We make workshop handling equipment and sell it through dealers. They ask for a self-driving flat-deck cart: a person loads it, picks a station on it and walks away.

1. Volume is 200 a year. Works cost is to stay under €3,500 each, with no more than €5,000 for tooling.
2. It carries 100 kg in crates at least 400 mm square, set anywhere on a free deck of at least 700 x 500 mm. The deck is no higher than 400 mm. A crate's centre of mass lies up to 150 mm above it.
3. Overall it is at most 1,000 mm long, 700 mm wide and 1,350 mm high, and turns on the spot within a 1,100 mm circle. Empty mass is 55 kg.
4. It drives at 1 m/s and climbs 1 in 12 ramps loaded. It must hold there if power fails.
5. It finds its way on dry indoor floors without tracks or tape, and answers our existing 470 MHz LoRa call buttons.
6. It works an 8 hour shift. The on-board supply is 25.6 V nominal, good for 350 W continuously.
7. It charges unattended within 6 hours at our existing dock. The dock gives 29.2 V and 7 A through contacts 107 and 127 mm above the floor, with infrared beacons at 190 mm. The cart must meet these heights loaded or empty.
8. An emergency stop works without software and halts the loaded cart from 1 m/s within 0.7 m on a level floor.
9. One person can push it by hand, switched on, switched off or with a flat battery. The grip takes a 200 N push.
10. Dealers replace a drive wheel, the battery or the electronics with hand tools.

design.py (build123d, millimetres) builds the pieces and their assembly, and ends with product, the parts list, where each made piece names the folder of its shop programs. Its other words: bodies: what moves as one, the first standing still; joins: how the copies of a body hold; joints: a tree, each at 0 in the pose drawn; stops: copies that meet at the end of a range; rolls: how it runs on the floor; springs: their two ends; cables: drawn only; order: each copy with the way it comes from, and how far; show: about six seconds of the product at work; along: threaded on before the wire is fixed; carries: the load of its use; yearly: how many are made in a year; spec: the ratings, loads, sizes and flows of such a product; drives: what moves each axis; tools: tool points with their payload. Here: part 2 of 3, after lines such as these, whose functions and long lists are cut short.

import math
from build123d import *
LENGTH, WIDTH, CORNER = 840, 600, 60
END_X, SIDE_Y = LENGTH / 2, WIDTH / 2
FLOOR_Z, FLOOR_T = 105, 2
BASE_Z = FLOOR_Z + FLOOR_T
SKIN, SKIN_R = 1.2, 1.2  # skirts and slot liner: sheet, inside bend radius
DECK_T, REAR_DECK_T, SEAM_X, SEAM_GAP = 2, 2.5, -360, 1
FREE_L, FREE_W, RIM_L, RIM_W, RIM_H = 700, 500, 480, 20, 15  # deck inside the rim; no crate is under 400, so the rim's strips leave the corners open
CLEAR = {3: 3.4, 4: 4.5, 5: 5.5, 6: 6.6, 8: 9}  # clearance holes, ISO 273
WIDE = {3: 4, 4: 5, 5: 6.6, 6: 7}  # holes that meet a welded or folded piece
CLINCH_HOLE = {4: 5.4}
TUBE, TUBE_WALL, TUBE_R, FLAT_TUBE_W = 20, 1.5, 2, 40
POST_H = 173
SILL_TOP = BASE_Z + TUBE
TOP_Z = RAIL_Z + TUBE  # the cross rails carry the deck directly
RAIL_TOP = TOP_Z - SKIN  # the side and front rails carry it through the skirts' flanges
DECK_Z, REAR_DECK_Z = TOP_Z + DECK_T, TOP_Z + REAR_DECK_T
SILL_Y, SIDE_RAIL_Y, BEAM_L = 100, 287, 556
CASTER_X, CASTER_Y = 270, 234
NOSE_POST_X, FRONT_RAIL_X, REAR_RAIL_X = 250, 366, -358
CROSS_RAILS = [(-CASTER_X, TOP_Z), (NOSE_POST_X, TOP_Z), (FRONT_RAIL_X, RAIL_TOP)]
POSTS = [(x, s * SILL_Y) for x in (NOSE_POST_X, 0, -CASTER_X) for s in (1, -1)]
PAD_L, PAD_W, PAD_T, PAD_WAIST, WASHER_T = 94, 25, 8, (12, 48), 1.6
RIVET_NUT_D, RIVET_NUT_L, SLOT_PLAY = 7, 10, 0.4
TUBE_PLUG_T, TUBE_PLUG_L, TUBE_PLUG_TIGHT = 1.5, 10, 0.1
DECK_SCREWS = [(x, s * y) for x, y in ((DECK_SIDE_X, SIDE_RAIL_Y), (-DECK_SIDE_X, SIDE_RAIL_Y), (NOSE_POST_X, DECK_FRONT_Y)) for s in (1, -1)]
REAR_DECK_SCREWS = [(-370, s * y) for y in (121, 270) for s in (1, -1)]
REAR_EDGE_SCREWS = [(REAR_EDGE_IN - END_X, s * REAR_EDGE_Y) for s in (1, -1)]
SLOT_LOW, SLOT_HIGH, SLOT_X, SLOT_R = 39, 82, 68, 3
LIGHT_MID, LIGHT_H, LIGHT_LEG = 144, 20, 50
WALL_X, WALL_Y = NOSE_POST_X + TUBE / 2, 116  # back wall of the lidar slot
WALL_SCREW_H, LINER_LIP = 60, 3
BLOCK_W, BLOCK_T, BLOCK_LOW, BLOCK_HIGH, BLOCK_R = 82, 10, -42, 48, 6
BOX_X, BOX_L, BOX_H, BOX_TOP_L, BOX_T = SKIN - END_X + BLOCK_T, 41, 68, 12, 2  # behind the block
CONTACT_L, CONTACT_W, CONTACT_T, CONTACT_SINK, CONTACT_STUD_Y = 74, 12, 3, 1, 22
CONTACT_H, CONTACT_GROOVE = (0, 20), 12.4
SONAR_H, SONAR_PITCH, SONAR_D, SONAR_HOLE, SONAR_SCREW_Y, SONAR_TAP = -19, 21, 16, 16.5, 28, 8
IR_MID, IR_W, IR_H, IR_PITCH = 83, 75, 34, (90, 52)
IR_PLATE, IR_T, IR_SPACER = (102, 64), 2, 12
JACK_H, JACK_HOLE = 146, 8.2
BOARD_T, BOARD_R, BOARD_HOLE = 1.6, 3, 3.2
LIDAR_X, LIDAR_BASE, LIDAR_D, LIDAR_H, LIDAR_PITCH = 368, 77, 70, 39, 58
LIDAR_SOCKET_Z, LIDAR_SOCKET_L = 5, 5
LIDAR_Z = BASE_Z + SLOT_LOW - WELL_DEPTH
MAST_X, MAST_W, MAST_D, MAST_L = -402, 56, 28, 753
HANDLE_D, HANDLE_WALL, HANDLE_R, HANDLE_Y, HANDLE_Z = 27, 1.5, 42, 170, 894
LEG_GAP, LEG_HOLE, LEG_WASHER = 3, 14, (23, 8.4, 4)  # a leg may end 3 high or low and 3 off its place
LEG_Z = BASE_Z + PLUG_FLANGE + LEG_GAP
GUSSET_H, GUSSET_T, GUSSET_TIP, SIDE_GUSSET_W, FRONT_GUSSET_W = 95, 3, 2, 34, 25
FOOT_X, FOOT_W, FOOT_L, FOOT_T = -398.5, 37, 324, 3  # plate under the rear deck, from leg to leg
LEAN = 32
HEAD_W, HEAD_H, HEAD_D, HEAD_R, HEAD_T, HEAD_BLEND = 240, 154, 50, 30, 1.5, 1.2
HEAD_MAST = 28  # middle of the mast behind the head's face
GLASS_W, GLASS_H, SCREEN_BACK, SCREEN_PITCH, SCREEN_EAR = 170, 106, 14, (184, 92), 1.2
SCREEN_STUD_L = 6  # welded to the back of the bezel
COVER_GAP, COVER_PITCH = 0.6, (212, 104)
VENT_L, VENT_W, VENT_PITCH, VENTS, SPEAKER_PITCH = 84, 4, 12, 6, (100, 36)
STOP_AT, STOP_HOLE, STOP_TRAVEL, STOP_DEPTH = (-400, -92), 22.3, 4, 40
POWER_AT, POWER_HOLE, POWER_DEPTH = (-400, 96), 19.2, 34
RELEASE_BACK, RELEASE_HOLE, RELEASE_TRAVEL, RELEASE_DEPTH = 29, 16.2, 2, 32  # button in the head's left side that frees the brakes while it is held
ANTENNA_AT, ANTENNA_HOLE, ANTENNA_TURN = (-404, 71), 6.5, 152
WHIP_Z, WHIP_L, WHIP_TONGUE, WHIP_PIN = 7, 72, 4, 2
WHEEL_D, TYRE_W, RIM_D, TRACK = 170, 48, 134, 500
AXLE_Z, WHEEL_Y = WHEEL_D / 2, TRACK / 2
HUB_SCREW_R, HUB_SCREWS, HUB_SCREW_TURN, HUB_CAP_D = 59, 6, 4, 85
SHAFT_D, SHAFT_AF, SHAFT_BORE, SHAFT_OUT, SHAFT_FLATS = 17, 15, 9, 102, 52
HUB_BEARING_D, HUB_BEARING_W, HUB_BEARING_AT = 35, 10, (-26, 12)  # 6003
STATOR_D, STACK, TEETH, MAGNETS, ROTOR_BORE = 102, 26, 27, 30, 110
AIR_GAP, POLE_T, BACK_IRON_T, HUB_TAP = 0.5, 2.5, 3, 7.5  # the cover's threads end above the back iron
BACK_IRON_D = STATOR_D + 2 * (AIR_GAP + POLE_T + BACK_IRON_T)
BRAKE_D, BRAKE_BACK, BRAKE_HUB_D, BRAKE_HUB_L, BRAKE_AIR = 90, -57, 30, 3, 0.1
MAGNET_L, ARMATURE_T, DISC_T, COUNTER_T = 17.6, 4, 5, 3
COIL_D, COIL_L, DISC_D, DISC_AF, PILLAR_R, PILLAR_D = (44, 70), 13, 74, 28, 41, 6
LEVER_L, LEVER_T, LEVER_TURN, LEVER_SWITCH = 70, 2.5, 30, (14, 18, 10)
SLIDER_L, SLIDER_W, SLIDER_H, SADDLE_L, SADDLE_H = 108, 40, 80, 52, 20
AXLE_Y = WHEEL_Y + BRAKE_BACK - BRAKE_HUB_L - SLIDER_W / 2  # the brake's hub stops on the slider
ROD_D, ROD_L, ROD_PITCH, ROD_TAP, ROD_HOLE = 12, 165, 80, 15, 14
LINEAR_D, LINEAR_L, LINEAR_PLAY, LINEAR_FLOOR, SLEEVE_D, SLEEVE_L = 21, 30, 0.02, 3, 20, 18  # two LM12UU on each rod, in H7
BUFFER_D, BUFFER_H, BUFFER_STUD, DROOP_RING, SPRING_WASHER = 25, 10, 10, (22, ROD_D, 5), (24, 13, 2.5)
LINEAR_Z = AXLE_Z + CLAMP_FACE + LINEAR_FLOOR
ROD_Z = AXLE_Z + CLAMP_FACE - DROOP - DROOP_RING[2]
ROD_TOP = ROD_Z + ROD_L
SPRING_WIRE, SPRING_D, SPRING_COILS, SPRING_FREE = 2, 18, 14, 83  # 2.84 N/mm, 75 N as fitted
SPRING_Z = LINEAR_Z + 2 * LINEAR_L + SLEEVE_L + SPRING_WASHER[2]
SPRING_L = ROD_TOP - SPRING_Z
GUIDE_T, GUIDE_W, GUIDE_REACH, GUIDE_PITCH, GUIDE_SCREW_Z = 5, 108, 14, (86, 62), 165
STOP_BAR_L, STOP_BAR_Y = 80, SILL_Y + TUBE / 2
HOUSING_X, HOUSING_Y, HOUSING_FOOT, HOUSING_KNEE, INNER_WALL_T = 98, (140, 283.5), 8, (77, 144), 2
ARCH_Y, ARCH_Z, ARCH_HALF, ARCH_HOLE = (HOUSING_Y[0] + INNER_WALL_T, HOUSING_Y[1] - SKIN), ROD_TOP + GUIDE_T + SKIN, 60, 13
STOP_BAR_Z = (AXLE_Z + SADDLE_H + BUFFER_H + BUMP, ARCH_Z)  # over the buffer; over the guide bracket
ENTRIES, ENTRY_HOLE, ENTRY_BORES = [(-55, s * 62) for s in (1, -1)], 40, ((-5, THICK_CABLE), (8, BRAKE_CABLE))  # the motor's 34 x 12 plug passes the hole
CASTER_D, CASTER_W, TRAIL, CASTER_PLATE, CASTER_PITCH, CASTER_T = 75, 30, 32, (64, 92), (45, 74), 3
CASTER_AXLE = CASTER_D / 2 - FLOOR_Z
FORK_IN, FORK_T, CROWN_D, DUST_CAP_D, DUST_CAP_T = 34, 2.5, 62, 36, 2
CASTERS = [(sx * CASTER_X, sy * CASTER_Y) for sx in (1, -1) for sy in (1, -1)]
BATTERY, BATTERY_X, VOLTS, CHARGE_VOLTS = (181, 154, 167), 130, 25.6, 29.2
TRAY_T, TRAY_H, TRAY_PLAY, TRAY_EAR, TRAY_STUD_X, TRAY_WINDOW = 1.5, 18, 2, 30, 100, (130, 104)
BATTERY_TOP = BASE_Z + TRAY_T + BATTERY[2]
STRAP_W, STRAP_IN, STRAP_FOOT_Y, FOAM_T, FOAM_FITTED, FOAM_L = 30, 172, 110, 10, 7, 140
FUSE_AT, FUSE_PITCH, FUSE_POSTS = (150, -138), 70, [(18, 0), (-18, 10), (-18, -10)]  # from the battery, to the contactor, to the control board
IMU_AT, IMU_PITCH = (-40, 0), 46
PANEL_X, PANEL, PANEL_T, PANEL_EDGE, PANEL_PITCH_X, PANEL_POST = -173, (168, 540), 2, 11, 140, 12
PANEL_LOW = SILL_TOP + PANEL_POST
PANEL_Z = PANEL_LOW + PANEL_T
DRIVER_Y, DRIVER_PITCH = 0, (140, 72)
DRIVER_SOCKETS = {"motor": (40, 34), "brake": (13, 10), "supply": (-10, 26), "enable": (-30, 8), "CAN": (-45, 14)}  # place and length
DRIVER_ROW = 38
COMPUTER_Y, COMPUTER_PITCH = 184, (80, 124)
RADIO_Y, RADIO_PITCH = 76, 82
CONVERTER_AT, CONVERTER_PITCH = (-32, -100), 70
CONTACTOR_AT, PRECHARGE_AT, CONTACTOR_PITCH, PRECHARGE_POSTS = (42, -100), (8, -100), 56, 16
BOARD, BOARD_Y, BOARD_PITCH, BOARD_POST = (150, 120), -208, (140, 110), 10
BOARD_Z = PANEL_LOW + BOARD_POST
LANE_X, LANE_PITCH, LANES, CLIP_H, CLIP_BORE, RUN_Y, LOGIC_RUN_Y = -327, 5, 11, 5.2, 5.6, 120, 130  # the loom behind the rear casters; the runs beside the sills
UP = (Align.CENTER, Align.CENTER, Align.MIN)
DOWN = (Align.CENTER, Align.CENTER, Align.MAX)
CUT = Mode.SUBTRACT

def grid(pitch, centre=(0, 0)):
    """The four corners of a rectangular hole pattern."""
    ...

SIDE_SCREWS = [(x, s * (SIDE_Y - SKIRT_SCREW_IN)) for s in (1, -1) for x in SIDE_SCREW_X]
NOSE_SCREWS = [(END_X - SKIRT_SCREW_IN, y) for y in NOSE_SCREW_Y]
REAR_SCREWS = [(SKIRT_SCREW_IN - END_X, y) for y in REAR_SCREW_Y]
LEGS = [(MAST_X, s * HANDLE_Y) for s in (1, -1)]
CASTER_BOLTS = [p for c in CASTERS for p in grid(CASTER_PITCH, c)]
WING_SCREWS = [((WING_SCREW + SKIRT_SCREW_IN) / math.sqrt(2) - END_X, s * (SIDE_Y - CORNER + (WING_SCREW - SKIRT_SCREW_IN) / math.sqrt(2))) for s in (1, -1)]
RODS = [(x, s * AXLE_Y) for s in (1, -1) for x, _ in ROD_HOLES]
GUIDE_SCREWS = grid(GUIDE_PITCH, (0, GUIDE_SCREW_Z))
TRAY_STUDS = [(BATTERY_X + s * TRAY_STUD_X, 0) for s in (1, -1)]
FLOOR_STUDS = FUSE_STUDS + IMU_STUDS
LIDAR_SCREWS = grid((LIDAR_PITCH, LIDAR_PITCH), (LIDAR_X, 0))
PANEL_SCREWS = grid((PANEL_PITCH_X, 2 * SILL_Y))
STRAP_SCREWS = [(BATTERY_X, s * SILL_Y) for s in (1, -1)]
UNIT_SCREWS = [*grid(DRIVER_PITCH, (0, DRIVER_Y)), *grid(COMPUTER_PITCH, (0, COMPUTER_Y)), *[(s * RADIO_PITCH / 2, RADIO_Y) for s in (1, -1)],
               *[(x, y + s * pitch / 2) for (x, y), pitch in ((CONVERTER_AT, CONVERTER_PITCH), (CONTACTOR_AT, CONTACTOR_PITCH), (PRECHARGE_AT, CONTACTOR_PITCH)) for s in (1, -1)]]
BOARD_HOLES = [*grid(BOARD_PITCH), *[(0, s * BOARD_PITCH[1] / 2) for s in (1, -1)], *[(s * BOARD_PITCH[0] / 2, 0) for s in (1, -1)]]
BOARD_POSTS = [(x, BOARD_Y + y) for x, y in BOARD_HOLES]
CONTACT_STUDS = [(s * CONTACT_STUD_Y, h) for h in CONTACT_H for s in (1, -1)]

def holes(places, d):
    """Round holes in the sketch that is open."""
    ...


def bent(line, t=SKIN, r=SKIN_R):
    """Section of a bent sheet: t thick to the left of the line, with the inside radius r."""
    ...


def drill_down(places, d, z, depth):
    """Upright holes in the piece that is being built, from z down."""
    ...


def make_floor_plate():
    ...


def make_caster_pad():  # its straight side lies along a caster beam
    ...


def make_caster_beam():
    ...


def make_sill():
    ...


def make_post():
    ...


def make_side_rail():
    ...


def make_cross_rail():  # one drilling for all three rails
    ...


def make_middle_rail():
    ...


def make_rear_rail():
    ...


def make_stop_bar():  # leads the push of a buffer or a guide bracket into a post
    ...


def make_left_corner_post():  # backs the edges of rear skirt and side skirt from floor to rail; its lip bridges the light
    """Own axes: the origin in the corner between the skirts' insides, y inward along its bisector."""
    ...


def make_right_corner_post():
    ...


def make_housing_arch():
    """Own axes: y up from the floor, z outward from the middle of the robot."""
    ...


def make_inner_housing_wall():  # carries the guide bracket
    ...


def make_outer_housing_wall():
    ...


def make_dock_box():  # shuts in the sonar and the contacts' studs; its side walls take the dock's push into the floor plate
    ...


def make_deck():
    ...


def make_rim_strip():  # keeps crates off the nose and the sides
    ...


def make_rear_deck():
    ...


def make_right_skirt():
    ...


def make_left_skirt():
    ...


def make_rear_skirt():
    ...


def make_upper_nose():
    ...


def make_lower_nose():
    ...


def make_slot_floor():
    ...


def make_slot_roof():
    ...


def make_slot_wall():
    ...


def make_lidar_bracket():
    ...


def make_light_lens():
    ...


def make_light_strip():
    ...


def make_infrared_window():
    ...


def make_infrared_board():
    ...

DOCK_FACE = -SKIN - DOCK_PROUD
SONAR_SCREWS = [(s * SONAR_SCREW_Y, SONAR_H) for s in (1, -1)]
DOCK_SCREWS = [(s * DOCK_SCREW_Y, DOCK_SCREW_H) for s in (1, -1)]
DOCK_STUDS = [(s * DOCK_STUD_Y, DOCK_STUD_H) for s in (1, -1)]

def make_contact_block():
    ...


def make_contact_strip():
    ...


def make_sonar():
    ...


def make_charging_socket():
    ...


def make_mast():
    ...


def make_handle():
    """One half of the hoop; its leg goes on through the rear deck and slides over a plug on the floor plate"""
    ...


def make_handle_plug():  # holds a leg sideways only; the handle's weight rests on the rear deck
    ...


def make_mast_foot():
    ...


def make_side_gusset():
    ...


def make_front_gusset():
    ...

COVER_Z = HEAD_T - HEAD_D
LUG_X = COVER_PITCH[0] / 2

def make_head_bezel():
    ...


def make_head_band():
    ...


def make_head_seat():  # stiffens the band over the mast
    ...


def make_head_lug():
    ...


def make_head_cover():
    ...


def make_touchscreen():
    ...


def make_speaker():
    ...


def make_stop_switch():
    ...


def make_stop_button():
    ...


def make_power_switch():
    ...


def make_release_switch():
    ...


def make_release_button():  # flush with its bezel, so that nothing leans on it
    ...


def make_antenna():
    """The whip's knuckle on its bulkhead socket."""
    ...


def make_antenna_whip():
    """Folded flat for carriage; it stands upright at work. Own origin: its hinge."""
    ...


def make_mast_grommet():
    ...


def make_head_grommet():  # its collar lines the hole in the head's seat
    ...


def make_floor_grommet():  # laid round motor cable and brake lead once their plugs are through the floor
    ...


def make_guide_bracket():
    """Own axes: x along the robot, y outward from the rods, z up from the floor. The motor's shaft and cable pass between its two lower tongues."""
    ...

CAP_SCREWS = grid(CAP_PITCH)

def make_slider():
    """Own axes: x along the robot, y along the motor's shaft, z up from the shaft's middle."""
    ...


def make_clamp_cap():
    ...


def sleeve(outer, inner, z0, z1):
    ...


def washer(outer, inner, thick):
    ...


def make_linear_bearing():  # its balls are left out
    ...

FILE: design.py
def make_bearing_sleeve():  # holds a rod's two bearings apart; the spring keeps all three on the floor of their bore
    return sleeve(SLEEVE_D, ROD_HOLE, 0, SLEEVE_L)


def make_guide_rod():
    with BuildPart() as part:
        Cylinder(ROD_D / 2, ROD_L, align=UP)
        chamfer(part.edges().filter_by(GeomType.CIRCLE), 0.5)
        for z in (ROD_TAP, ROD_L):
            drill_down([(0, 0)], 6, z, ROD_TAP)
    return part.part


def make_wheel_spring():
    return sleeve(SPRING_D, SPRING_D - 2 * SPRING_WIRE, 0, SPRING_L)


def make_buffer():
    with BuildPart() as part:
        Cylinder(BUFFER_D / 2, BUFFER_H, align=UP)
        Cylinder(3, BUFFER_STUD, align=DOWN)
        chamfer(part.edges().group_by(Axis.Z)[0], 0.6)
    return part.part


# Servo hub motor; own axes: z outward from the middle of the tyre

HUB_SCREW_AT = [(HUB_SCREW_R * math.cos(a), HUB_SCREW_R * math.sin(a)) for a in (math.radians(HUB_SCREW_TURN + k * 360 / HUB_SCREWS) for k in range(HUB_SCREWS))]
RIM_FACE, HUB_FACE = 21, 25
ARMATURE_Z = BRAKE_BACK + MAGNET_L  # drawn with the coil live and the disc free
DISC_Z = ARMATURE_Z + ARMATURE_T + BRAKE_AIR
COUNTER_Z = DISC_Z + DISC_T + BRAKE_AIR


def make_tyre():
    with BuildPart() as part:
        Cylinder(WHEEL_D / 2, TYRE_W)
        fillet(part.edges().filter_by(GeomType.CIRCLE), 10)
        Cylinder(RIM_D / 2, TYRE_W, mode=CUT)
        with Locations((0, 0, -8), (0, 0, 8)):
            Torus(WHEEL_D / 2, 1.5, mode=CUT)  # tread grooves
    return part.part


def make_hub_rotor():
    with BuildPart() as part:
        with BuildSketch(Plane.XZ):
            Polygon((11, -29), (22, -29), (26, -24), (RIM_D / 2, -24), (RIM_D / 2, RIM_FACE), (ROTOR_BORE / 2, RIM_FACE), (ROTOR_BORE / 2, -20), (22, -20), (22, -16),
                    (HUB_BEARING_D / 2, -16), (HUB_BEARING_D / 2, -26), (14, -26), (14, -27), (11, -27), align=None)
        revolve(axis=Axis.Z)
        with BuildSketch(Plane.XY.offset(-29)):  # drives the brake's disc
            RegularPolygon(DISC_AF / 2, 6, major_radius=False)
            Circle(11, mode=CUT)
        extrude(amount=DISC_Z - 1 + 29)
        Cylinder(BACK_IRON_D / 2, STACK, mode=CUT)
        drill_down(HUB_SCREW_AT, 4, RIM_FACE, HUB_TAP)
    return part.part


def make_hub_cover():
    with BuildPart() as part:
        with BuildSketch(Plane.XZ):
            Polygon((0, 28), (HUB_CAP_D / 2, 28), (HUB_CAP_D / 2 + 3, HUB_FACE), (RIM_D / 2 - 0.5, HUB_FACE), (RIM_D / 2 - 0.5, RIM_FACE), (ROTOR_BORE / 2, RIM_FACE), (ROTOR_BORE / 2, 19), (52, 19),
                    (52, 22), (22, 22), (22, 12), (HUB_BEARING_D / 2, 12), (HUB_BEARING_D / 2, 22), (14, 22), (14, 24), (0, 24), align=None)
        revolve(axis=Axis.Z)
        drill_down(HUB_SCREW_AT, CLEAR[4], HUB_FACE, 4)
        drill_down(HUB_SCREW_AT, 8, HUB_FACE, 2.2)
    return part.part


def make_hub_magnets():  # with the steel back iron that they are bonded to, which is cast into the rim
    with BuildPart() as part:
        with BuildSketch():
            Circle(BACK_IRON_D / 2)
            Circle(STATOR_D / 2 + AIR_GAP, mode=CUT)
            with PolarLocations(STATOR_D / 2 + AIR_GAP, MAGNETS):
                Rectangle(2 * POLE_T, 1, mode=CUT)
        extrude(amount=STACK / 2, both=True)
    return part.part


def make_hub_stator():
    with BuildPart() as part:
        with BuildSketch():
            Circle(STATOR_D / 2)
            Circle(STATOR_D / 2 - 2, mode=CUT)
            with PolarLocations(STATOR_D / 2 - 1, TEETH, 180 / TEETH):
                Rectangle(4, 2, mode=CUT)
            with PolarLocations(42, TEETH):
                Rectangle(15, 4)
            Circle(36)
            Circle(32, mode=CUT)
        extrude(amount=STACK / 2, both=True)
        Cylinder(33, 6)
        Cylinder(11, 6, mode=CUT)
    return part.part


def make_hub_winding():
    with BuildPart() as part:
        with BuildSketch():
            with PolarLocations(42.5, TEETH):
                Rectangle(11, 8)
        extrude(amount=STACK / 2 + 3, both=True)
        with BuildSketch():
            with PolarLocations(42.5, TEETH):
                Rectangle(11, 4)
        extrude(amount=STACK / 2, both=True, mode=CUT)
        with BuildSketch(Plane.XY.offset(-STACK / 2 - 1)):  # phase leads that join the coils
            Circle(39)
            Circle(36, mode=CUT)
        extrude(amount=-3)
    return part.part


def make_hub_encoder():
    with BuildPart() as part:
        with BuildSketch(Plane.XY.offset(-STACK / 2)):
            Circle(32)
            Circle(15, mode=CUT)
        extrude(amount=BOARD_T)
        with Locations((0, 0, -STACK / 2)):
            with PolarLocations(27, 3, angular_range=120):
                Box(4, 4, 1.5, align=DOWN)  # Hall sensors
            with Locations((-19, 0)):
                Box(5, 5, 1.5, align=DOWN)  # encoder chip
    return part.part


def make_hub_shaft():
    with BuildPart() as part:
        with Locations((0, 0, -SHAFT_OUT)):
            Cylinder(SHAFT_D / 2, SHAFT_OUT + 23, align=UP)
        chamfer(part.edges().filter_by(GeomType.CIRCLE), 0.6)
        with Locations((0, 0, -16)):
            Cylinder(11, 28, align=UP)
        with Locations((0, SHAFT_AF / 2 + 2, -SHAFT_OUT), (0, -SHAFT_AF / 2 - 2, -SHAFT_OUT)):
            Box(SHAFT_D, 4, SHAFT_FLATS, align=UP, mode=CUT)
        drill_down([(0, 0)], SHAFT_BORE, -4, SHAFT_OUT)
        with Locations(Location((0, 0, -8), (0, 90, 0))):
            Cylinder(3.5, 12, align=UP, mode=CUT)
    return part.part


def make_hub_inner_ring():
    return sleeve(22.8, SHAFT_D, 0, HUB_BEARING_W)


def make_hub_outer_ring():
    return sleeve(HUB_BEARING_D, 22.9, 0, HUB_BEARING_W)


def make_brake_housing():  # magnet body on the shaft's flats, with pillars and counter plate; its springs are left out
    with BuildPart() as part:
        with Locations((0, 0, BRAKE_BACK)):
            Cylinder(BRAKE_D / 2, MAGNET_L, align=UP)
            Cylinder(BRAKE_HUB_D / 2, BRAKE_HUB_L, align=DOWN)
        add(make_brake_coil(), mode=CUT)
        with Locations((0, 0, ARMATURE_Z)):
            with PolarLocations(PILLAR_R, 3):
                Cylinder(PILLAR_D / 2, COUNTER_Z - ARMATURE_Z, align=UP)
        add(sleeve(BRAKE_D, 56, COUNTER_Z, COUNTER_Z + COUNTER_T))
        with BuildSketch(Plane.XY.offset(-SHAFT_OUT)):
            Circle(SHAFT_D / 2)
            Rectangle(2 * SHAFT_D, SHAFT_AF, mode=Mode.INTERSECT)
        extrude(amount=SHAFT_FLATS, mode=CUT)
        drill_down([(0, 0)], SHAFT_D, ARMATURE_Z, ARMATURE_Z + SHAFT_OUT - SHAFT_FLATS)
    return part.part


def make_brake_coil():
    return sleeve(COIL_D[1], COIL_D[0], ARMATURE_Z - COIL_L, ARMATURE_Z)


def make_brake_armature():
    with BuildPart() as part:
        with BuildSketch(Plane.XY.offset(ARMATURE_Z)):
            Circle(BRAKE_D / 2)
            Circle(18, mode=CUT)
            with PolarLocations(PILLAR_R, 3):
                Circle(PILLAR_D / 2 + 0.1, mode=CUT)
        extrude(amount=ARMATURE_T)
    return part.part


def make_brake_disc():
    with BuildPart() as part:
        with BuildSketch(Plane.XY.offset(DISC_Z)):
            Circle(DISC_D / 2)
            RegularPolygon(DISC_AF / 2, 6, major_radius=False, mode=CUT)
        extrude(amount=DISC_T)
    return part.part


def make_brake_lever():  # turned down, its cams hold the armature off: the last resort, with neither battery nor charger
    with BuildPart() as part:
        with BuildSketch(Plane.XY.offset(BRAKE_BACK)):
            Circle(BRAKE_HUB_D / 2 + 7)
            with Locations((LEVER_L / 2, 0)):
                SlotCenterToCenter(LEVER_L, 12)
            Circle(BRAKE_HUB_D / 2 + 0.05, mode=CUT)
        extrude(amount=-LEVER_T)
        with Locations((LEVER_L, 0, BRAKE_BACK)):
            Cylinder(6, 16, align=UP)
    return part.part


def make_brake_switch():  # closed only while the lever is home on its plunger
    with BuildPart() as part:
        with Locations((BRAKE_D / 2 + LEVER_SWITCH[0] / 2 - 2, 0, BRAKE_BACK + 1)):
            Box(*LEVER_SWITCH, align=UP)
            Cylinder(2, 1, align=DOWN)
        drill_down([(0, 0)], BRAKE_D, ARMATURE_Z, MAGNET_L)
    return part.part


# Swivel caster; own axes: z = 0 on top of its plate, the wheel trails toward -x

def make_caster_plate():
    with BuildPart() as part:
        with BuildSketch():
            RectangleRounded(*CASTER_PLATE, 8)
            holes(grid(CASTER_PITCH), CLEAR[8])
        extrude(amount=-CASTER_T)
        Cylinder(28, 9, align=DOWN)  # upper ball race
        Cylinder(6, 16, align=DOWN)  # kingpin
        with Locations((0, 0, -15.1)):
            Cylinder(14, 4, align=DOWN)  # lower ball race
    return part.part


def make_caster_fork():
    with BuildPart() as part:
        with BuildSketch(Plane.XZ) as cheek:
            Polygon((-37, -14), (28, -14), (28, -31), (10 - TRAIL, CASTER_AXLE - 11), (-9 - TRAIL, CASTER_AXLE - 9), align=None)
            fillet(cheek.vertices().sort_by(Axis.Y)[:2], 8)
        extrude(amount=FORK_IN / 2 + FORK_T, both=True)
        with Locations((0, 0, -9)):
            Cylinder(CROWN_D / 2, 11, align=DOWN)
        with Locations((0, 0, -15)):
            Box(100, FORK_IN, 100, align=DOWN, mode=CUT)
        drill_down([(0, 0)], 12.1, 0, 20)
        with Locations((-TRAIL, 0, CASTER_AXLE)):  # axle bolt and nut
            Cylinder(4, FORK_IN + 2 * FORK_T + 14, rotation=(90, 0, 0))
        for s in (1, -1):
            with BuildSketch(Plane.XZ.offset(s * (FORK_IN / 2 + FORK_T))):
                with Locations((-TRAIL, CASTER_AXLE)):
                    RegularPolygon(6.5, 6, major_radius=False)
            extrude(amount=s * 5.5)
            with Locations(Location((-TRAIL, s * FORK_IN / 2, CASTER_AXLE), (s * 90, 0, 0))):  # dust caps over the wheel's bearing
                Cone(DUST_CAP_D / 2 - DUST_CAP_T, DUST_CAP_D / 2, DUST_CAP_T, align=UP)
    return part.part


def make_caster_tread():
    with BuildPart() as part:
        Cylinder(CASTER_D / 2, CASTER_W)
        fillet(part.edges().filter_by(GeomType.CIRCLE), 6)
        Cylinder(24, CASTER_W, mode=CUT)
    return part.part


def make_caster_hub():
    with BuildPart() as part:
        Cylinder(24, CASTER_W - 2)
        Cylinder(11, FORK_IN - 2 * DUST_CAP_T - 0.4)
        Cylinder(4.05, FORK_IN, mode=CUT)
    return part.part


# Battery and electronics

def make_battery():
    with BuildPart() as part:
        with BuildSketch():
            RectangleRounded(*BATTERY[:2], 6)
        extrude(amount=BATTERY[2])
        with Locations(*[(x, y, BATTERY[2]) for x, y in BATTERY_POLES]):
            Cylinder(7, 6, align=UP)
    return part.part


BATTERY_POLES = [(65, -55), (-65, -55)]  # plus, minus


def make_battery_tray():
    half_l, half_w = (v / 2 + TRAY_PLAY + TRAY_T for v in BATTERY[:2])
    bend = 2 * TRAY_T
    with BuildPart() as part:
        extrude(Plane.YZ * bent([(-half_w, TRAY_H), (-half_w, 0), (half_w, 0), (half_w, TRAY_H)], TRAY_T, TRAY_T), half_l - bend - 1, both=True)
        for s in (1, -1):
            near, far = TRAY_EAR / 2 + 2, half_w - bend - 2
            section = bent([(-half_l, TRAY_H), (-half_l, 0), (half_l, 0), (half_l, TRAY_H)], TRAY_T, TRAY_T)
            extrude(Plane.XZ.offset(s * (near + far) / 2) * section, (far - near) / 2, both=True)
        with BuildSketch():
            RectangleRounded(2 * TRAY_STUD_X + 16, TRAY_EAR, 4)
        extrude(amount=TRAY_T)
        with BuildSketch():
            RectangleRounded(*TRAY_WINDOW, 10)
        extrude(amount=TRAY_T, mode=CUT)
        drill_down([(s * TRAY_STUD_X, 0) for s in (1, -1)], CLEAR[5], TRAY_T, TRAY_T)
    return part.part


STRAP_H = BATTERY_TOP + FOAM_FITTED - SILL_TOP


def make_battery_strap():
    inner = STRAP_IN / 2
    with BuildPart() as part:
        line = [(-STRAP_FOOT_Y, 0), (-inner, 0), (-inner, STRAP_H), (inner, STRAP_H), (inner, 0), (STRAP_FOOT_Y, 0)]
        extrude(Plane.YZ * bent(line, TRAY_T, TRAY_T), STRAP_W / 2, both=True)
        drill_down([(0, y) for _, y in STRAP_SCREWS], WIDE[5], TRAY_T, TRAY_T)
    return part.part


def make_battery_pad():
    with BuildPart() as part:
        with BuildSketch():
            RectangleRounded(STRAP_W - 2, FOAM_L, 2)
        extrude(amount=FOAM_T)
    return part.part


def make_electronics_panel():
    edge = PANEL[0] / 2
    with BuildPart() as part:
        extrude(Plane.XZ * bent([(-edge, PANEL_EDGE), (-edge, 0), (edge, 0), (edge, PANEL_EDGE)], PANEL_T, PANEL_T), PANEL[1] / 2, both=True)
        drill_down(PANEL_SCREWS, WIDE[5], PANEL_T, PANEL_T)
        drill_down(UNIT_SCREWS, CLINCH_HOLE[4], PANEL_T, PANEL_T)
        drill_down(BOARD_POSTS, 4.2, PANEL_T, PANEL_T)
    return part.part


def make_panel_post():
    with BuildPart() as part:
        add(nut(5, 10, PANEL_POST))
        Cylinder(2.5, 4, align=UP)
        Cylinder(2.5, 8, align=DOWN)
        chamfer(part.edges().group_by(Axis.Z)[0], 0.5)
    return part.part


def make_control_board():
    with BuildPart() as part:
        with BuildSketch():
            RectangleRounded(*BOARD, BOARD_R)
            holes(BOARD_HOLES, BOARD_HOLE)
        extrude(amount=BOARD_T)
    return part.part


def cased(foot, places, case, radius=3):
    """A bought unit: a foot plate 2 thick with M4 holes, and a case on it."""
    with BuildPart() as part:
        with BuildSketch():
            RectangleRounded(*foot, 3)
            holes(places, CLEAR[4])
        extrude(amount=2)
        with BuildSketch():
            RectangleRounded(*case[:2], radius)
        extrude(amount=case[2])
    return part.part


def sockets(places, size):
    """Keyed sockets or terminals that stand on the piece that is being built."""
    with Locations(*places):
        Box(*size, align=UP)


DRIVER_H, COMPUTER_H, RADIO_H, CONVERTER_H, CONTACTOR_H, FUSE_H, IMU_H, SOCKET_H = 31, 40, 22, 24, 42, 22, 15, 8


def make_motor_driver():
    with BuildPart() as part:
        add(cased((150, 97), grid(DRIVER_PITCH), (126, 97, DRIVER_H)))
        for name, (x, length) in DRIVER_SOCKETS.items():
            sockets([(x, s * DRIVER_ROW, DRIVER_H) for s in ((1, -1) if name in ("motor", "brake") else (-1,))], (length - 0.5, 12, SOCKET_H))
        with Locations((0, 0, DRIVER_H)):
            with GridLocations(0, 7, 1, 8):
                Box(126, 4, 5, align=DOWN, mode=CUT)  # cooling fins
    return part.part


def make_computer():
    with BuildPart() as part:
        add(cased((110, 136), grid(COMPUTER_PITCH), (110, 108, COMPUTER_H), 5))
        with Locations((0, 0, COMPUTER_H)):
            with GridLocations(0, 8, 1, 11):
                Box(110, 5, 7, align=DOWN, mode=CUT)  # cooling fins
        sockets([(-58, y, 14) for y in (-36, -8, 20)] + [(58, -30, 14)], (10, 18, 12))
    return part.part


def make_radio():
    with BuildPart() as part:
        add(cased((RADIO_PITCH + 12, 36), [(s * RADIO_PITCH / 2, 0) for s in (1, -1)], (68, 36, RADIO_H)))
        sockets([(15, 0, RADIO_H)], (14, 8, SOCKET_H))
        with Locations((-22, 0, RADIO_H)):
            Cylinder(4, SOCKET_H, align=UP)  # SMA
    return part.part


def make_converter():
    with BuildPart() as part:
        add(cased((58, CONVERTER_PITCH + 12), [(0, s * CONVERTER_PITCH / 2) for s in (1, -1)], (58, 56, CONVERTER_H)))
        sockets([(0, s * 18, CONVERTER_H) for s in (1, -1)], (14, 9, SOCKET_H))
    return part.part


def make_contactor():
    with BuildPart() as part:
        add(cased((36, CONTACTOR_PITCH + 12), [(0, s * CONTACTOR_PITCH / 2) for s in (1, -1)], (40, 42, CONTACTOR_H), 6))
        with Locations((10, 8, CONTACTOR_H), (-10, 8, CONTACTOR_H)):
            Cylinder(6, SOCKET_H, align=UP)
        sockets([(-8, -13, CONTACTOR_H)], (12, 7, SOCKET_H))  # coil and auxiliary contacts
    return part.part


def make_fuse_holder():  # the leads enter its lid through boots
    with BuildPart() as part:
        add(cased((FUSE_PITCH + 12, 44), [(s * FUSE_PITCH / 2, 0) for s in (1, -1)], (56, 44, FUSE_H)))
        with Locations(*[(x, y, FUSE_H) for x, y in FUSE_POSTS]):
            Cylinder(6, SOCKET_H, align=UP)
    return part.part


def make_precharge_fuse():
    with BuildPart() as part:
        add(cased((16, CONTACTOR_PITCH + 12), [(0, s * CONTACTOR_PITCH / 2) for s in (1, -1)], (16, 44, FUSE_H)))
        with Locations(*[(0, s * PRECHARGE_POSTS, FUSE_H) for s in (1, -1)]):
            Cylinder(4.5, SOCKET_H, align=UP)
    return part.part


def make_inertial_sensor():
    with BuildPart() as part:
        add(cased((34, IMU_PITCH + 12), [(0, s * IMU_PITCH / 2) for s in (1, -1)], (34, 34, IMU_H)))
        sockets([(0, 0, IMU_H)], (8, 14, SOCKET_H))
    return part.part


def make_lidar():
    with BuildPart() as part:
        with BuildSketch():
            RectangleRounded(LIDAR_BASE, LIDAR_BASE, 10)
        extrude(amount=18)
        Cylinder(LIDAR_D / 2, LIDAR_H, align=UP)
        fillet(part.edges().group_by(Axis.Z)[-1], 4)
        drill_down(grid((LIDAR_PITCH, LIDAR_PITCH)), 3, 7, 7)
        with Locations((-LIDAR_BASE / 2, 0, LIDAR_SOCKET_Z)):
            Box(2 * LIDAR_SOCKET_L, 12, 6, mode=CUT)  # keyed socket
    return part.part


def make_cable_clip():
    with BuildPart() as part:
        Box(12, 16, 1, align=UP)
        Box(8, 8, CLIP_H + 4, align=UP)
        with Locations((0, 0, CLIP_H)):
            Cylinder(CLIP_BORE / 2, 8, rotation=(0, 90, 0), mode=CUT)
    return part.part


def make_loom_clip():
    with BuildPart() as part:
        Box(LANES * LANE_PITCH + 8, 14, 1.5, align=UP)
        Box(LANES * LANE_PITCH + 4, 8, CLIP_H + 4.5, align=UP)
        with Locations((0, 0, CLIP_H)):
            Box(LANES * LANE_PITCH, 8, CLIP_BORE, mode=CUT)
    return part.part


# Standard parts

def screw(d, length, head_d, head_h, key, domed):
    with BuildPart() as part:
        Cylinder(d / 2, length, align=DOWN)
        chamfer(part.edges().group_by(Axis.Z)[0], d / 10)
        if domed:
            with BuildSketch(Plane.XZ):
                with BuildLine():
                    Polyline((0.2 * head_d, head_h), (0, head_h), (0, 0), (head_d / 2, 0), (head_d / 2, 0.15 * head_h))
                    RadiusArc((0.2 * head_d, head_h), (head_d / 2, 0.15 * head_h), 0.55 * head_d)
                make_face()
            revolve(axis=Axis.Z)
        else:
            Cylinder(head_d / 2, head_h, align=UP)
        with BuildSketch(Plane.XY.offset(head_h)):
            RegularPolygon(key / 2, 6, major_radius=False)
        extrude(amount=-0.55 * head_h, mode=CUT)
    return part.part


def button_screw(d, length):
    """ISO 7380"""
    return screw(d, length, *{3: (5.7, 1.65, 2), 4: (7.6, 2.2, 2.5), 5: (9.5, 2.75, 3), 6: (10.5, 3.3, 4), 8: (14, 4.4, 5), 10: (17.5, 5.5, 6)}[d], True)


def cap_screw(d, length):
    """ISO 4762"""
    return screw(d, length, *{3: (5.5, 3, 2.5), 4: (7, 4, 3), 6: (10, 6, 5)}[d], False)


def nut(d, across, high):
    with BuildPart() as part:
        with BuildSketch():
            RegularPolygon(across / 2, 6, major_radius=False)
            Circle(d / 2, mode=CUT)
        extrude(amount=high)
    return part.part


def stud(d, length):
    with BuildPart() as part:
        Cylinder(d / 2, length, align=UP)
        chamfer(part.edges().group_by(Axis.Z)[-1], d / 10)
    return part.part


def make_clinch_nut():
    with BuildPart() as part:
        Cylinder(3.95, 2, align=UP)
        Cylinder(CLINCH_HOLE[4] / 2, 0.9, align=DOWN)
        drill_down([(0, 0)], 4, 2, 3)
    return part.part


def make_frame_plug():
    """Its ribs are left off"""
    shank = TUBE - 2 * TUBE_WALL + TUBE_PLUG_TIGHT
    with BuildPart() as part:
        with BuildSketch():
            RectangleRounded(shank, shank, TUBE_R - TUBE_WALL)
            Rectangle(TUBE - 4 * TUBE_WALL, TUBE - 4 * TUBE_WALL, mode=CUT)
        extrude(amount=-TUBE_PLUG_L)
        with BuildSketch():
            RectangleRounded(TUBE, TUBE, TUBE_R)
        extrude(amount=TUBE_PLUG_T)
    return part.part


def make_rivet_nut():
    return sleeve(RIVET_NUT_D, 5, -RIVET_NUT_L, 0)


# Places

X, Y, Z = Vector(1, 0, 0), Vector(0, 1, 0), Vector(0, 0, 1)
FLIP = Rot(180, 0, 0)


def lay(origin, x, z):
    return Plane(origin, x_dir=x, z_dir=z).location


def above(places, z, frame=Location()):
    return [frame * Pos(x, y, z) for x, y in places]


def below(places, z, frame=Location()):
    return [place * FLIP for place in above(places, z, frame)]


REAR = lay((SKIN - END_X, 0, BASE_Z), Y, X)  # inside of the rear face: x across, y up, z into the body
MAST_TOP = Vector(MAST_X, 0, REAR_DECK_Z + MAST_L)
HEAD_UP = Vector(math.sin(math.radians(LEAN)), 0, math.cos(math.radians(LEAN)))
HEAD_OUT = Vector(-HEAD_UP.Z, 0, HEAD_UP.X)
HEAD = lay(MAST_TOP + HEAD_UP * HEAD_H / 2 + HEAD_OUT * HEAD_MAST, -Y, HEAD_OUT)
HUBS = [lay((0, s * WHEEL_Y, AXLE_Z), X, s * Y) for s in (1, -1)]
LIGHT_Z = BASE_Z + LIGHT_MID
LIGHTS = [lay((sx * END_X, sy * SIDE_Y, LIGHT_Z), sx * X, -sx * sy * Z) for sx in (1, -1) for sy in (1, -1)]
ON_PANEL = Pos(PANEL_X, 0, 0)
WHIP = Pos(*ANTENNA_AT, REAR_DECK_Z + WHIP_Z) * Rot(0, 0, ANTENNA_TURN)
CAP_Z = AXLE_Z - SHAFT_AF / 2 - PAD_T
PADS = [lay((x + s * CASTER_PITCH[0] / 2, y, BASE_Z), s * X, Z) for x, y in CASTERS for s in (1, -1)]
CORNER_POSTS = [Pos(CORNER - END_X + SKIN * math.tan(math.radians(22.5)), s * (SIDE_Y - SKIN), BASE_Z) * Rot(0, 0, 90 + s * 112.5) for s in (1, -1)]
RELEASE = HEAD * lay((-HEAD_W / 2, 0, -RELEASE_BACK), Y, -X)
WALL_SCREWS = [lay((WALL_X, s * SILL_Y, BASE_Z + WALL_SCREW_H), Y, X) for s in (1, -1)]
RIVET_NUTS = [*above(DECK_SCREWS[:4], RAIL_TOP), *above(DECK_SCREWS[4:] + REAR_DECK_SCREWS, TOP_Z), *above(PANEL_SCREWS, SILL_TOP, ON_PANEL), *above(STRAP_SCREWS, SILL_TOP), *WALL_SCREWS]
FRAME_PLUGS = [(-CASTER_X, BEAM_L / 2, BASE_Z), *[(0, STOP_BAR_Y + STOP_BAR_L, z) for z in STOP_BAR_Z]]
IR_AT = REAR * Pos(0, IR_MID, 0)
IR_BOARD_Z = IR_T + IR_SPACER + BOARD_T


def both(x, y, z):
    """The same place on the left and on the right."""
    return [Pos(x, s * y, z) for s in (1, -1)]


def upright(y, way=1):
    """A plane that stands along the robot at y, left and right: y up, z outward (1) or inward (-1)."""
    return [lay((0, s * y, 0), -s * way * X, s * way * Y) for s in (1, -1)]


def several(piece, places):
    return [place * piece for place in places]


if __name__ == "__main__":
    assembly = Compound(children=[
        Pos(0, 0, FLOOR_Z) * make_floor_plate(),  # Floor plate-1
        *several(make_caster_pad(), PADS),  # Caster pad
        *several(make_caster_beam(), [lay((s * CASTER_X, 0, BASE_Z + TUBE / 2), Y, Z) for s in (1, -1)]),  # Caster beam
        *several(make_sill(), above([(0, SILL_Y), (0, -SILL_Y)], BASE_Z + TUBE / 2)),  # Sill
        *several(make_post(), [lay((x, y, SILL_TOP + POST_H / 2), Z, X) for x, y in POSTS]),  # Post

        *several(make_side_rail(), [lay((0, s * SIDE_RAIL_Y, RAIL_TOP - TUBE / 2), s * X, Z) for s in (1, -1)]),  # Side rail
        *several(make_cross_rail(), [lay((x, 0, top - TUBE / 2), Y, Z) for x, top in CROSS_RAILS]),  # Cross rail
        lay((0, 0, TOP_Z - TUBE / 2), Y, -Z) * make_middle_rail(),  # Middle rail-1
        lay((REAR_RAIL_X, 0, TOP_Z - TUBE / 2), Y, Z) * make_rear_rail(),  # Rear rail-1
        CORNER_POSTS[0] * make_left_corner_post(),  # Left corner post-1
        CORNER_POSTS[1] * make_right_corner_post(),  # Right corner post-1
        *several(make_housing_arch(), upright(0)),  # Housing arch
        *several(make_inner_housing_wall(), upright(HOUSING_Y[0])),  # Inner housing wall
        *several(make_outer_housing_wall(), upright(ARCH_Y[1])),  # Outer housing wall
        *several(make_stop_bar(), [lay((0, s * (STOP_BAR_Y + STOP_BAR_L / 2), z + TUBE / 2), Y, Z) for z in STOP_BAR_Z for s in (1, -1)]),  # Stop bar
        Pos(BOX_X, 0, BASE_Z + BLOCK_LOW) * make_dock_box(),  # Dock box-1
        *several(make_rivet_nut(), RIVET_NUTS),  # Rivet nut
        *several(make_frame_plug(), [lay((x, s * y, z + TUBE / 2), X, s * Y) for x, y, z in FRAME_PLUGS for s in (1, -1)]),  # Frame plug
        *several(make_floor_grommet(), above(ENTRIES, FLOOR_Z)),  # Floor grommet

        *several(make_caster_plate(), above(CASTERS, FLOOR_Z)),  # Caster plate
        *several(make_caster_fork(), above(CASTERS, FLOOR_Z)),  # Caster fork
        *several(make_caster_hub(), [lay((x - TRAIL, y, CASTER_D / 2), X, Y) for x, y in CASTERS]),  # Caster hub
        *several(make_caster_tread(), [lay((x - TRAIL, y, CASTER_D / 2), X, Y) for x, y in CASTERS]),  # Caster tread
        *several(washer(16, 8.4, WASHER_T), below(CASTER_BOLTS, FLOOR_Z - CASTER_T)),  # Caster washer
        *several(button_screw(8, 16), below(CASTER_BOLTS, FLOOR_Z - CASTER_T - WASHER_T)),  # Caster bolt

        *several(make_guide_bracket(), [lay((0, s * AXLE_Y, 0), s * X, Z) for s in (1, -1)]),  # Guide bracket
        *several(button_screw(6, 8), [place for wall in upright(HOUSING_Y[0], -1) for place in above(GUIDE_SCREWS, 0, wall)]),  # Guide screw
        *several(make_guide_rod(), above(RODS, ROD_Z)),  # Guide rod
        *several(button_screw(6, 16), above(RODS, ROD_TOP + GUIDE_T) + below(RODS, ROD_Z - GUIDE_T)),  # Rod screw
        *several(washer(*DROOP_RING), above(RODS, ROD_Z)),  # Droop ring
        *several(make_slider(), both(0, AXLE_Y, AXLE_Z)),  # Slider
        *several(make_linear_bearing(), above(RODS, LINEAR_Z) + above(RODS, LINEAR_Z + LINEAR_L + SLEEVE_L)),  # Linear bearing
        *several(make_bearing_sleeve(), above(RODS, LINEAR_Z + LINEAR_L)),  # Bearing sleeve
        *several(washer(*SPRING_WASHER), below(RODS, SPRING_Z)),  # Spring seat
        *several(make_wheel_spring(), above(RODS, SPRING_Z)),  # Wheel spring
        *several(make_buffer(), both(0, AXLE_Y, AXLE_Z + SADDLE_H)),  # Buffer
        *several(make_clamp_cap(), both(0, AXLE_Y, CAP_Z)),  # Clamp cap
        *several(cap_screw(6, 20), [place for cap in both(0, AXLE_Y, CAP_Z) for place in below(CAP_SCREWS, 0, cap)]),  # Cap screw

        *several(make_hub_shaft(), HUBS),  # Hub shaft
        *several(make_hub_stator(), HUBS),  # Hub stator
        *several(make_hub_winding(), HUBS),  # Hub winding
        *several(make_hub_encoder(), HUBS),  # Hub encoder
        *several(make_hub_inner_ring(), [hub * Pos(0, 0, z) for hub in HUBS for z in HUB_BEARING_AT]),  # Hub inner ring
        *several(make_hub_outer_ring(), [hub * Pos(0, 0, z) for hub in HUBS for z in HUB_BEARING_AT]),  # Hub outer ring
        *several(make_hub_rotor(), HUBS),  # Hub rotor
        *several(make_hub_magnets(), HUBS),  # Hub magnets
        *several(make_hub_cover(), HUBS),  # Hub cover
        *several(button_screw(4, 8), [place for hub in HUBS for place in above(HUB_SCREW_AT, HUB_FACE - 2.2, hub)]),  # Hub screw
        *several(make_tyre(), HUBS),  # Tyre
        *several(make_brake_housing(), HUBS),  # Brake housing
        *several(make_brake_coil(), HUBS),  # Brake coil
        *several(make_brake_armature(), HUBS),  # Brake armature
        *several(make_brake_disc(), HUBS),  # Brake disc
        *several(make_brake_lever(), HUBS),  # Brake lever
        *several(make_brake_switch(), HUBS),  # Brake switch

        Pos(BATTERY_X, 0, BASE_Z) * make_battery_tray(),  # Battery tray-1
        *several(stud(5, 12), above(TRAY_STUDS, FLOOR_Z)),  # Tray stud
        *several(nut(5, 8, 6.2), above(TRAY_STUDS, BASE_Z + TRAY_T)),  # Tray nut
        Pos(BATTERY_X, 0, BASE_Z + TRAY_T) * make_battery(),  # Battery-1
        Pos(BATTERY_X, 0, BATTERY_TOP + FOAM_FITTED - FOAM_T) * make_battery_pad(),  # Battery pad-1
        Pos(BATTERY_X, 0, SILL_TOP) * make_battery_strap(),  # Battery strap-1
        *several(button_screw(5, 12), above(STRAP_SCREWS, SILL_TOP + TRAY_T)),  # Sill screw
        Pos(*FUSE_AT, BASE_Z) * make_fuse_holder(),  # Fuse holder-1
        Pos(*IMU_AT, BASE_Z) * make_inertial_sensor(),  # Inertial sensor-1
        *several(stud(4, 10), above(FLOOR_STUDS, FLOOR_Z)),  # Floor stud
        *several(nut(4, 7, 5), above(FLOOR_STUDS, BASE_Z + 2)),  # Floor nut

        *several(make_panel_post(), above(PANEL_SCREWS, SILL_TOP, ON_PANEL)),  # Panel post
        Pos(PANEL_X, 0, PANEL_LOW) * make_electronics_panel(),  # Electronics panel-1
        *several(button_screw(5, 8), above(PANEL_SCREWS, PANEL_Z, ON_PANEL)),  # Panel screw
        *several(make_clinch_nut(), below(UNIT_SCREWS, PANEL_LOW, ON_PANEL)),  # Panel nut
        *several(sleeve(4.2, 3, 0, BOARD_POST), above(BOARD_POSTS, PANEL_LOW, ON_PANEL)),  # Board standoff
        Pos(PANEL_X, DRIVER_Y, PANEL_Z) * make_motor_driver(),  # Motor driver-1
        Pos(PANEL_X, COMPUTER_Y, PANEL_Z) * make_computer(),  # Computer-1
        Pos(PANEL_X, RADIO_Y, PANEL_Z) * make_radio(),  # Radio-1
        ON_PANEL * Pos(*CONVERTER_AT, PANEL_Z) * make_converter(),  # Converter-1
        ON_PANEL * Pos(*CONTACTOR_AT, PANEL_Z) * make_contactor(),  # Contactor-1
        ON_PANEL * Pos(*PRECHARGE_AT, PANEL_Z) * make_precharge_fuse(),  # Precharge fuse-1
        *several(button_screw(4, 6), above(UNIT_SCREWS, PANEL_Z + 2, ON_PANEL)),  # Unit screw
        Pos(PANEL_X, BOARD_Y, BOARD_Z) * make_control_board(),  # Control board-1
        *several(button_screw(3, 6), above(BOARD_POSTS, BOARD_Z + BOARD_T, ON_PANEL) + above(grid(IR_PITCH), IR_BOARD_Z, IR_AT)),  # Board screw

        lay((END_X, 0, BASE_Z), Y, Z) * make_upper_nose(),  # Upper nose-1
        lay((END_X, 0, BASE_Z), Y, Z) * make_lower_nose(),  # Lower nose-1
        Pos(0, 0, BASE_Z + SLOT_LOW - SKIN) * make_slot_floor(),  # Slot floor-1
        Pos(0, 0, BASE_Z + SLOT_LOW) * make_slot_wall(),  # Slot wall-1
        Pos(0, 0, BASE_Z + SLOT_HIGH) * make_slot_roof(),  # Slot roof-1
        Pos(LIDAR_X, 0, LIDAR_Z) * make_lidar_bracket(),  # Lidar bracket-1
        Pos(LIDAR_X, 0, LIDAR_Z) * make_lidar(),  # Lidar-1
        *several(button_screw(3, 6), below(LIDAR_SCREWS, LIDAR_Z - SKIN)),  # Lidar screw
        *several(button_screw(5, 12), [place * Pos(0, 0, SKIN) for place in WALL_SCREWS]),  # Wall screw
        *several(make_light_lens(), LIGHTS),  # Light lens
        *several(make_light_strip(), LIGHTS),  # Light strip

        lay((-END_X, 0, BASE_Z), -Y, Z) * make_rear_skirt(),  # Rear skirt-1
        REAR * make_contact_block(),  # Contact block-1
        *several(make_contact_strip(), above([(0, h) for h in CONTACT_H], DOCK_FACE + CONTACT_SINK - CONTACT_T, REAR)),  # Contact strip
        *several(stud(4, 25), above(CONTACT_STUDS, DOCK_FACE + CONTACT_SINK - CONTACT_T, REAR)),  # Contact stud
        *several(nut(4, 7, 3.2), above(CONTACT_STUDS, BLOCK_T, REAR) + above(CONTACT_STUDS, BLOCK_T + 3.2, REAR)),  # Contact nut
        *several(stud(4, 18), above(DOCK_STUDS, -SKIN, REAR)),  # Block stud
        *several(nut(4, 7, 5), above(DOCK_STUDS, BLOCK_T, REAR)),  # Block nut
        *several(nut(3, 5.5, 4), above(grid(SPEAKER_PITCH), COVER_Z + 2, HEAD) + below(grid(SCREEN_PITCH), -HEAD_T - SCREEN_EAR, HEAD)),  # Stud nut
        *several(button_screw(3, 8), below(DOCK_SCREWS + grid(IR_PITCH, (0, IR_MID)), -SKIN, REAR) + above(SONAR_SCREWS, BLOCK_T + BOARD_T, REAR)),  # Rear screw
        REAR * Pos(0, SONAR_H, BLOCK_T) * make_sonar(),  # Sonar-1
        IR_AT * make_infrared_window(),  # Infrared window-1
        *several(nut(3, 5.5, IR_SPACER), above(grid(IR_PITCH), IR_T, IR_AT)),  # Spacer
        IR_AT * Pos(0, 0, IR_BOARD_Z) * Rot(0, 180, 0) * make_infrared_board(),  # Infrared board-1
        REAR * Pos(0, JACK_H, -SKIN) * FLIP * make_charging_socket(),  # Charging socket-1
        REAR * Pos(0, JACK_H, 0) * nut(8, 13, 4),  # Socket nut-1

        Pos(0, SIDE_Y, BASE_Z) * make_left_skirt(),  # Left skirt-1
        Pos(0, -SIDE_Y, BASE_Z) * make_right_skirt(),  # Right skirt-1
        *several(make_clinch_nut(), above(SIDE_SCREWS + NOSE_SCREWS + REAR_SCREWS, BASE_Z + SKIN) + below(REAR_EDGE_SCREWS, RAIL_TOP) + above(WING_SCREWS, BASE_Z + SKIN)),  # Skirt nut
        *several(button_screw(4, 6), below(SIDE_SCREWS + NOSE_SCREWS + REAR_SCREWS, FLOOR_Z) + above(REAR_EDGE_SCREWS, REAR_DECK_Z) + below(WING_SCREWS, FLOOR_Z)),  # Skirt screw

        Pos(0, 0, TOP_Z) * make_rear_deck(),  # Rear deck-1
        Pos(0, 0, TOP_Z - FOOT_T) * make_mast_foot(),  # Mast foot-1
        Pos(MAST_X, 0, REAR_DECK_Z) * make_mast(),  # Mast-1
        *several(make_handle(), [lay((MAST_X, s * HANDLE_Y, LEG_Z), -s * Y, Z) for s in (1, -1)]),  # Handle
        *several(make_handle_plug(), above(LEGS, BASE_Z)),  # Handle plug
        *several(washer(*LEG_WASHER), below(LEGS, FLOOR_Z)),  # Handle washer
        *several(button_screw(8, 20), below(LEGS, FLOOR_Z - LEG_WASHER[2])),  # Handle screw
        *several(make_side_gusset(), [lay((MAST_X - MAST_D / 2 + TUBE_R + (s < 0) * GUSSET_T, s * MAST_W / 2, REAR_DECK_Z), s * Y, s * X) for s in (1, -1)]),  # Side gusset
        *several(make_front_gusset(), [lay((MAST_X + MAST_D / 2, s * (MAST_W / 2 - TUBE_R - GUSSET_T / 2) + GUSSET_T / 2, REAR_DECK_Z), X, -Y) for s in (1, -1)]),  # Front gusset
        Pos(MAST_X, 0, TOP_Z - FOOT_T) * make_mast_grommet(),  # Mast grommet-1
        Pos(*STOP_AT, REAR_DECK_Z) * make_stop_switch(),  # Stop switch-1
        Pos(*STOP_AT, REAR_DECK_Z) * make_stop_button(),  # Stop button-1
        Pos(*STOP_AT, TOP_Z - FOOT_T) * FLIP * nut(22, 26, 4),  # Stop nut-1
        Pos(*POWER_AT, REAR_DECK_Z) * make_power_switch(),  # Power switch-1
        Pos(*POWER_AT, TOP_Z - FOOT_T) * FLIP * nut(19, 22, 3),  # Power nut-1
        Pos(*ANTENNA_AT, REAR_DECK_Z) * Rot(0, 0, ANTENNA_TURN) * make_antenna(),  # Antenna-1
        WHIP * make_antenna_whip(),  # Antenna whip-1
        Pos(*ANTENNA_AT, TOP_Z - FOOT_T) * FLIP * nut(6, 10, 3),  # Antenna nut-1

        HEAD * Pos(0, 0, -HEAD_D) * make_head_band(),  # Head band-1
        HEAD * lay((0, HEAD_T - HEAD_H / 2, -HEAD_T), X, Y) * make_head_seat(),  # Head seat-1
        HEAD * lay((0, HEAD_T - HEAD_H / 2, -HEAD_MAST), X, -Y) * make_head_grommet(),  # Head grommet-1
        HEAD * Pos(0, 0, -HEAD_T) * make_head_bezel(),  # Head bezel-1
        *several(make_head_lug(), [HEAD * Rot(0, 0, turn) * Pos(LUG_X, 0, COVER_Z) for turn in (0, 180)]),  # Head lug
        HEAD * make_touchscreen(),  # Touchscreen-1
        HEAD * Pos(0, 0, -HEAD_D) * make_head_cover(),  # Head cover-1
        *several(button_screw(3, 6), below(grid(COVER_PITCH), -HEAD_D, HEAD)),  # Head screw
        *several(stud(3, 8), above(grid(SPEAKER_PITCH), -HEAD_D, HEAD)),  # Speaker stud
        *several(stud(3, SCREEN_STUD_L), below(grid(SCREEN_PITCH), -HEAD_T, HEAD)),  # Screen stud
        HEAD * Pos(0, 0, COVER_Z) * make_speaker(),  # Speaker-1
        RELEASE * make_release_switch(),  # Release switch-1
        RELEASE * make_release_button(),  # Release button-1
        RELEASE * Pos(0, 0, -HEAD_T) * FLIP * nut(16, 19, 3),  # Release nut-1

        *several(make_cable_clip(), above([(s * x, y) for x, y in ((30, RUN_Y), (30, -RUN_Y), (46, -LOGIC_RUN_Y)) for s in (1, -1)], BASE_Z)),  # Floor clip
        *several(make_cable_clip(), [lay((x, s * (SIDE_Y - SKIN), LIGHT_Z + 3), X, -s * Y) for s in (1, -1) for x in (-130, 130)]),  # Skirt clip
        *several(make_loom_clip(), above([(LANE_X - (LANES - 1) * LANE_PITCH / 2, y) for y in (-125, 60)], BASE_Z)),  # Loom clip
        Pos(0, 0, TOP_Z) * make_deck(),  # Deck-1
        *several(make_rim_strip(), [*both(SEAM_X + SEAM_GAP + FREE_L / 2, (FREE_W + RIM_W) / 2, DECK_Z), Pos(SEAM_X + SEAM_GAP + FREE_L + RIM_W / 2, 0, DECK_Z) * Rot(0, 0, 90)]),  # Rim strip
        *several(button_screw(5, 12), above(DECK_SCREWS, DECK_Z) + above(REAR_DECK_SCREWS, REAR_DECK_Z)),  # Deck screw
    ])


# Product

def copies(name, *numbers):
    """copies("Post", 3) is Post-3; copies("Post", 1, 4) is Post-1 to Post-4."""
    return [f"{name}-{n}" for n in range(numbers[0], numbers[-1] + 1)]


def made(name, material, finish, **more):
    return {name: {"folder": name.lower().replace(" ", "_"), "material": material, "finish": finish, **more}}


def unit(name, finish, material, grams, **more):
    return {"bought": name, "finish": finish, "material": material, "grams": grams, **more}


def thread(male, d, pitch, z0, z1, at=(0, 0)):
    return {"male": male, "d": d, "pitch": pitch, "from": [*at, z0], "to": [*at, z1]}


BLACK, S235, S355, DC01, AL6061 = "#202329 paint", "mild steel S235", "structural steel S355", "steel DC01", "aluminium 6061-T6"
HUB_MOTOR = "6.5 inch servo hub motor 24 V 150 W with 4096-count encoder and spring-applied brake 10 N m, 24 V 12 W, latching hand release with switch"
ANTENNA = "hinged whip antenna 470 MHz with detent, on an SMA bulkhead"
CASTER = "swivel castor 75 x 30, plate 92 x 64, 80 kg"
STOP_SWITCH = "emergency stop switch 22 mm, 2 NC, twist release, 24 V 5 A"
RELEASE_SWITCH = "momentary push switch 16 mm, flush, spring return, 1 NO and 1 NC, 24 V 3 A"

pieces = {}
for name in ("Floor plate", "Caster pad", "Caster beam", "Sill", "Post", "Side rail", "Cross rail", "Middle rail", "Rear rail", "Stop bar", "Left corner post", "Right corner post",
             "Inner housing wall", "Dock box", "Rear deck", "Mast foot", "Mast", "Handle", "Side gusset", "Front gusset", "Head seat", "Head lug"):
    pieces |= made(name, S235, BLACK)
for name in ("Left skirt", "Right skirt", "Rear skirt", "Upper nose", "Lower nose", "Slot floor", "Slot wall", "Slot roof", "Lidar bracket", "Head band", "Head bezel", "Head cover",
             "Housing arch", "Outer housing wall", "Rim strip"):
    pieces |= made(name, DC01, BLACK)
for row in (("Deck", S355, BLACK), ("Clamp cap", S235, "zinc steel"), ("Handle plug", S235, "zinc steel"), ("Battery tray", DC01, "zinc steel"), ("Battery strap", DC01, "zinc steel"), ("Battery pad", "foam", "black foam"),
            ("Guide bracket", S235, "zinc steel"), ("Slider", AL6061, "aluminium"), ("Bearing sleeve", AL6061, "aluminium"), ("Wheel spring", "spring steel", "blackened steel"),
            ("Electronics panel", "aluminium 5052-H32", "aluminium"), ("Control board", "FR4", "green plastic"), ("Infrared board", "FR4", "green plastic"),
            ("Light lens", "acrylic", "#e4defa plastic"), ("Infrared window", "acrylic", "#0c0c10 plastic"), ("Contact block", "acetal (POM)", "black plastic"), ("Contact strip", "copper", "copper")):
    pieces |= made(*row)
for name, standard in {
        "Caster bolt": "ISO7380 M8x16", "Caster washer": "ISO7089 M8", "Handle screw": "ISO7380 M8x20", "Guide screw": "ISO7380 M6x8", "Rod screw": "ISO7380 M6x16", "Spring seat": "ISO7089 M12", "Cap screw": "ISO4762 M6x20",
        "Tray stud": "STUD M5x12", "Tray nut": "ISO7040 M5", "Sill screw": "ISO7380 M5x12", "Deck screw": "ISO7380 M5x12", "Floor stud": "STUD M4x10", "Floor nut": "ISO10511 M4",
        "Panel screw": "ISO7380 M5x8", "Unit screw": "ISO7380 M4x6", "Skirt screw": "ISO7380 M4x6",
        "Board screw": "ISO7380 M3x6", "Lidar screw": "ISO7380 M3x6", "Head screw": "ISO7380 M3x6", "Rear screw": "ISO7380 M3x8", "Panel nut": "CLINCH M4", "Skirt nut": "CLINCH M4",
        "Board standoff": "STANDOFF M3x10", "Contact nut": "ISO4032 M4", "Block nut": "ISO10511 M4", "Stud nut": "ISO10511 M3", "Socket nut": "ISO4035 M8x1", "Antenna nut": "ISO4035 M6x0.75", "Charging socket": "JACK 5.5x2.1"}.items():
    pieces[name] = {"bought": standard} | ({"finish": "stainless steel"} if standard.startswith("ISO7380") else {})
# Buffers and the screws of casters, suspension, handle and lidar are set with medium threadlocker. The antenna's bulkhead and nut are 1/4-36 UNS, drawn as M6 x 0.75
pieces |= {
    "Wall screw": {"bought": "ISO7380 M5x12", "finish": "blackened steel"},
    "Contact stud": {"bought": "STUD M4x25", "finish": "copper"},
    "Block stud": {"bought": "STUD M4x18", "finish": BLACK},
    "Speaker stud": {"bought": "STUD M3x8", "finish": BLACK},
    "Screen stud": unit("weld stud M3 x 6, capacitor discharge", "steel", "steel", 0.4, threads=[thread(True, 3, 0.5, 0, SCREEN_STUD_L)]),
    "Rivet nut": unit("blind rivet nut M5, knurled, flush", "zinc steel", "steel", 1.5, threads=[thread(False, 5, 0.8, 0, -RIVET_NUT_L)]),
    "Spacer": unit("hexagon spacer M3 x 12, female both ends", "brass", "brass", 2, threads=[thread(False, 3, 0.5, 0, IR_SPACER)]),
    "Floor grommet": unit("slit cable entry grommet 40, bores 7 and 3.5, for 2 mm sheet", "black rubber", "rubber", 11),
    "Head grommet": unit("slit cable grommet 16 x 11 with long collar, for 1.5 mm sheet", "black rubber", "rubber", 2),
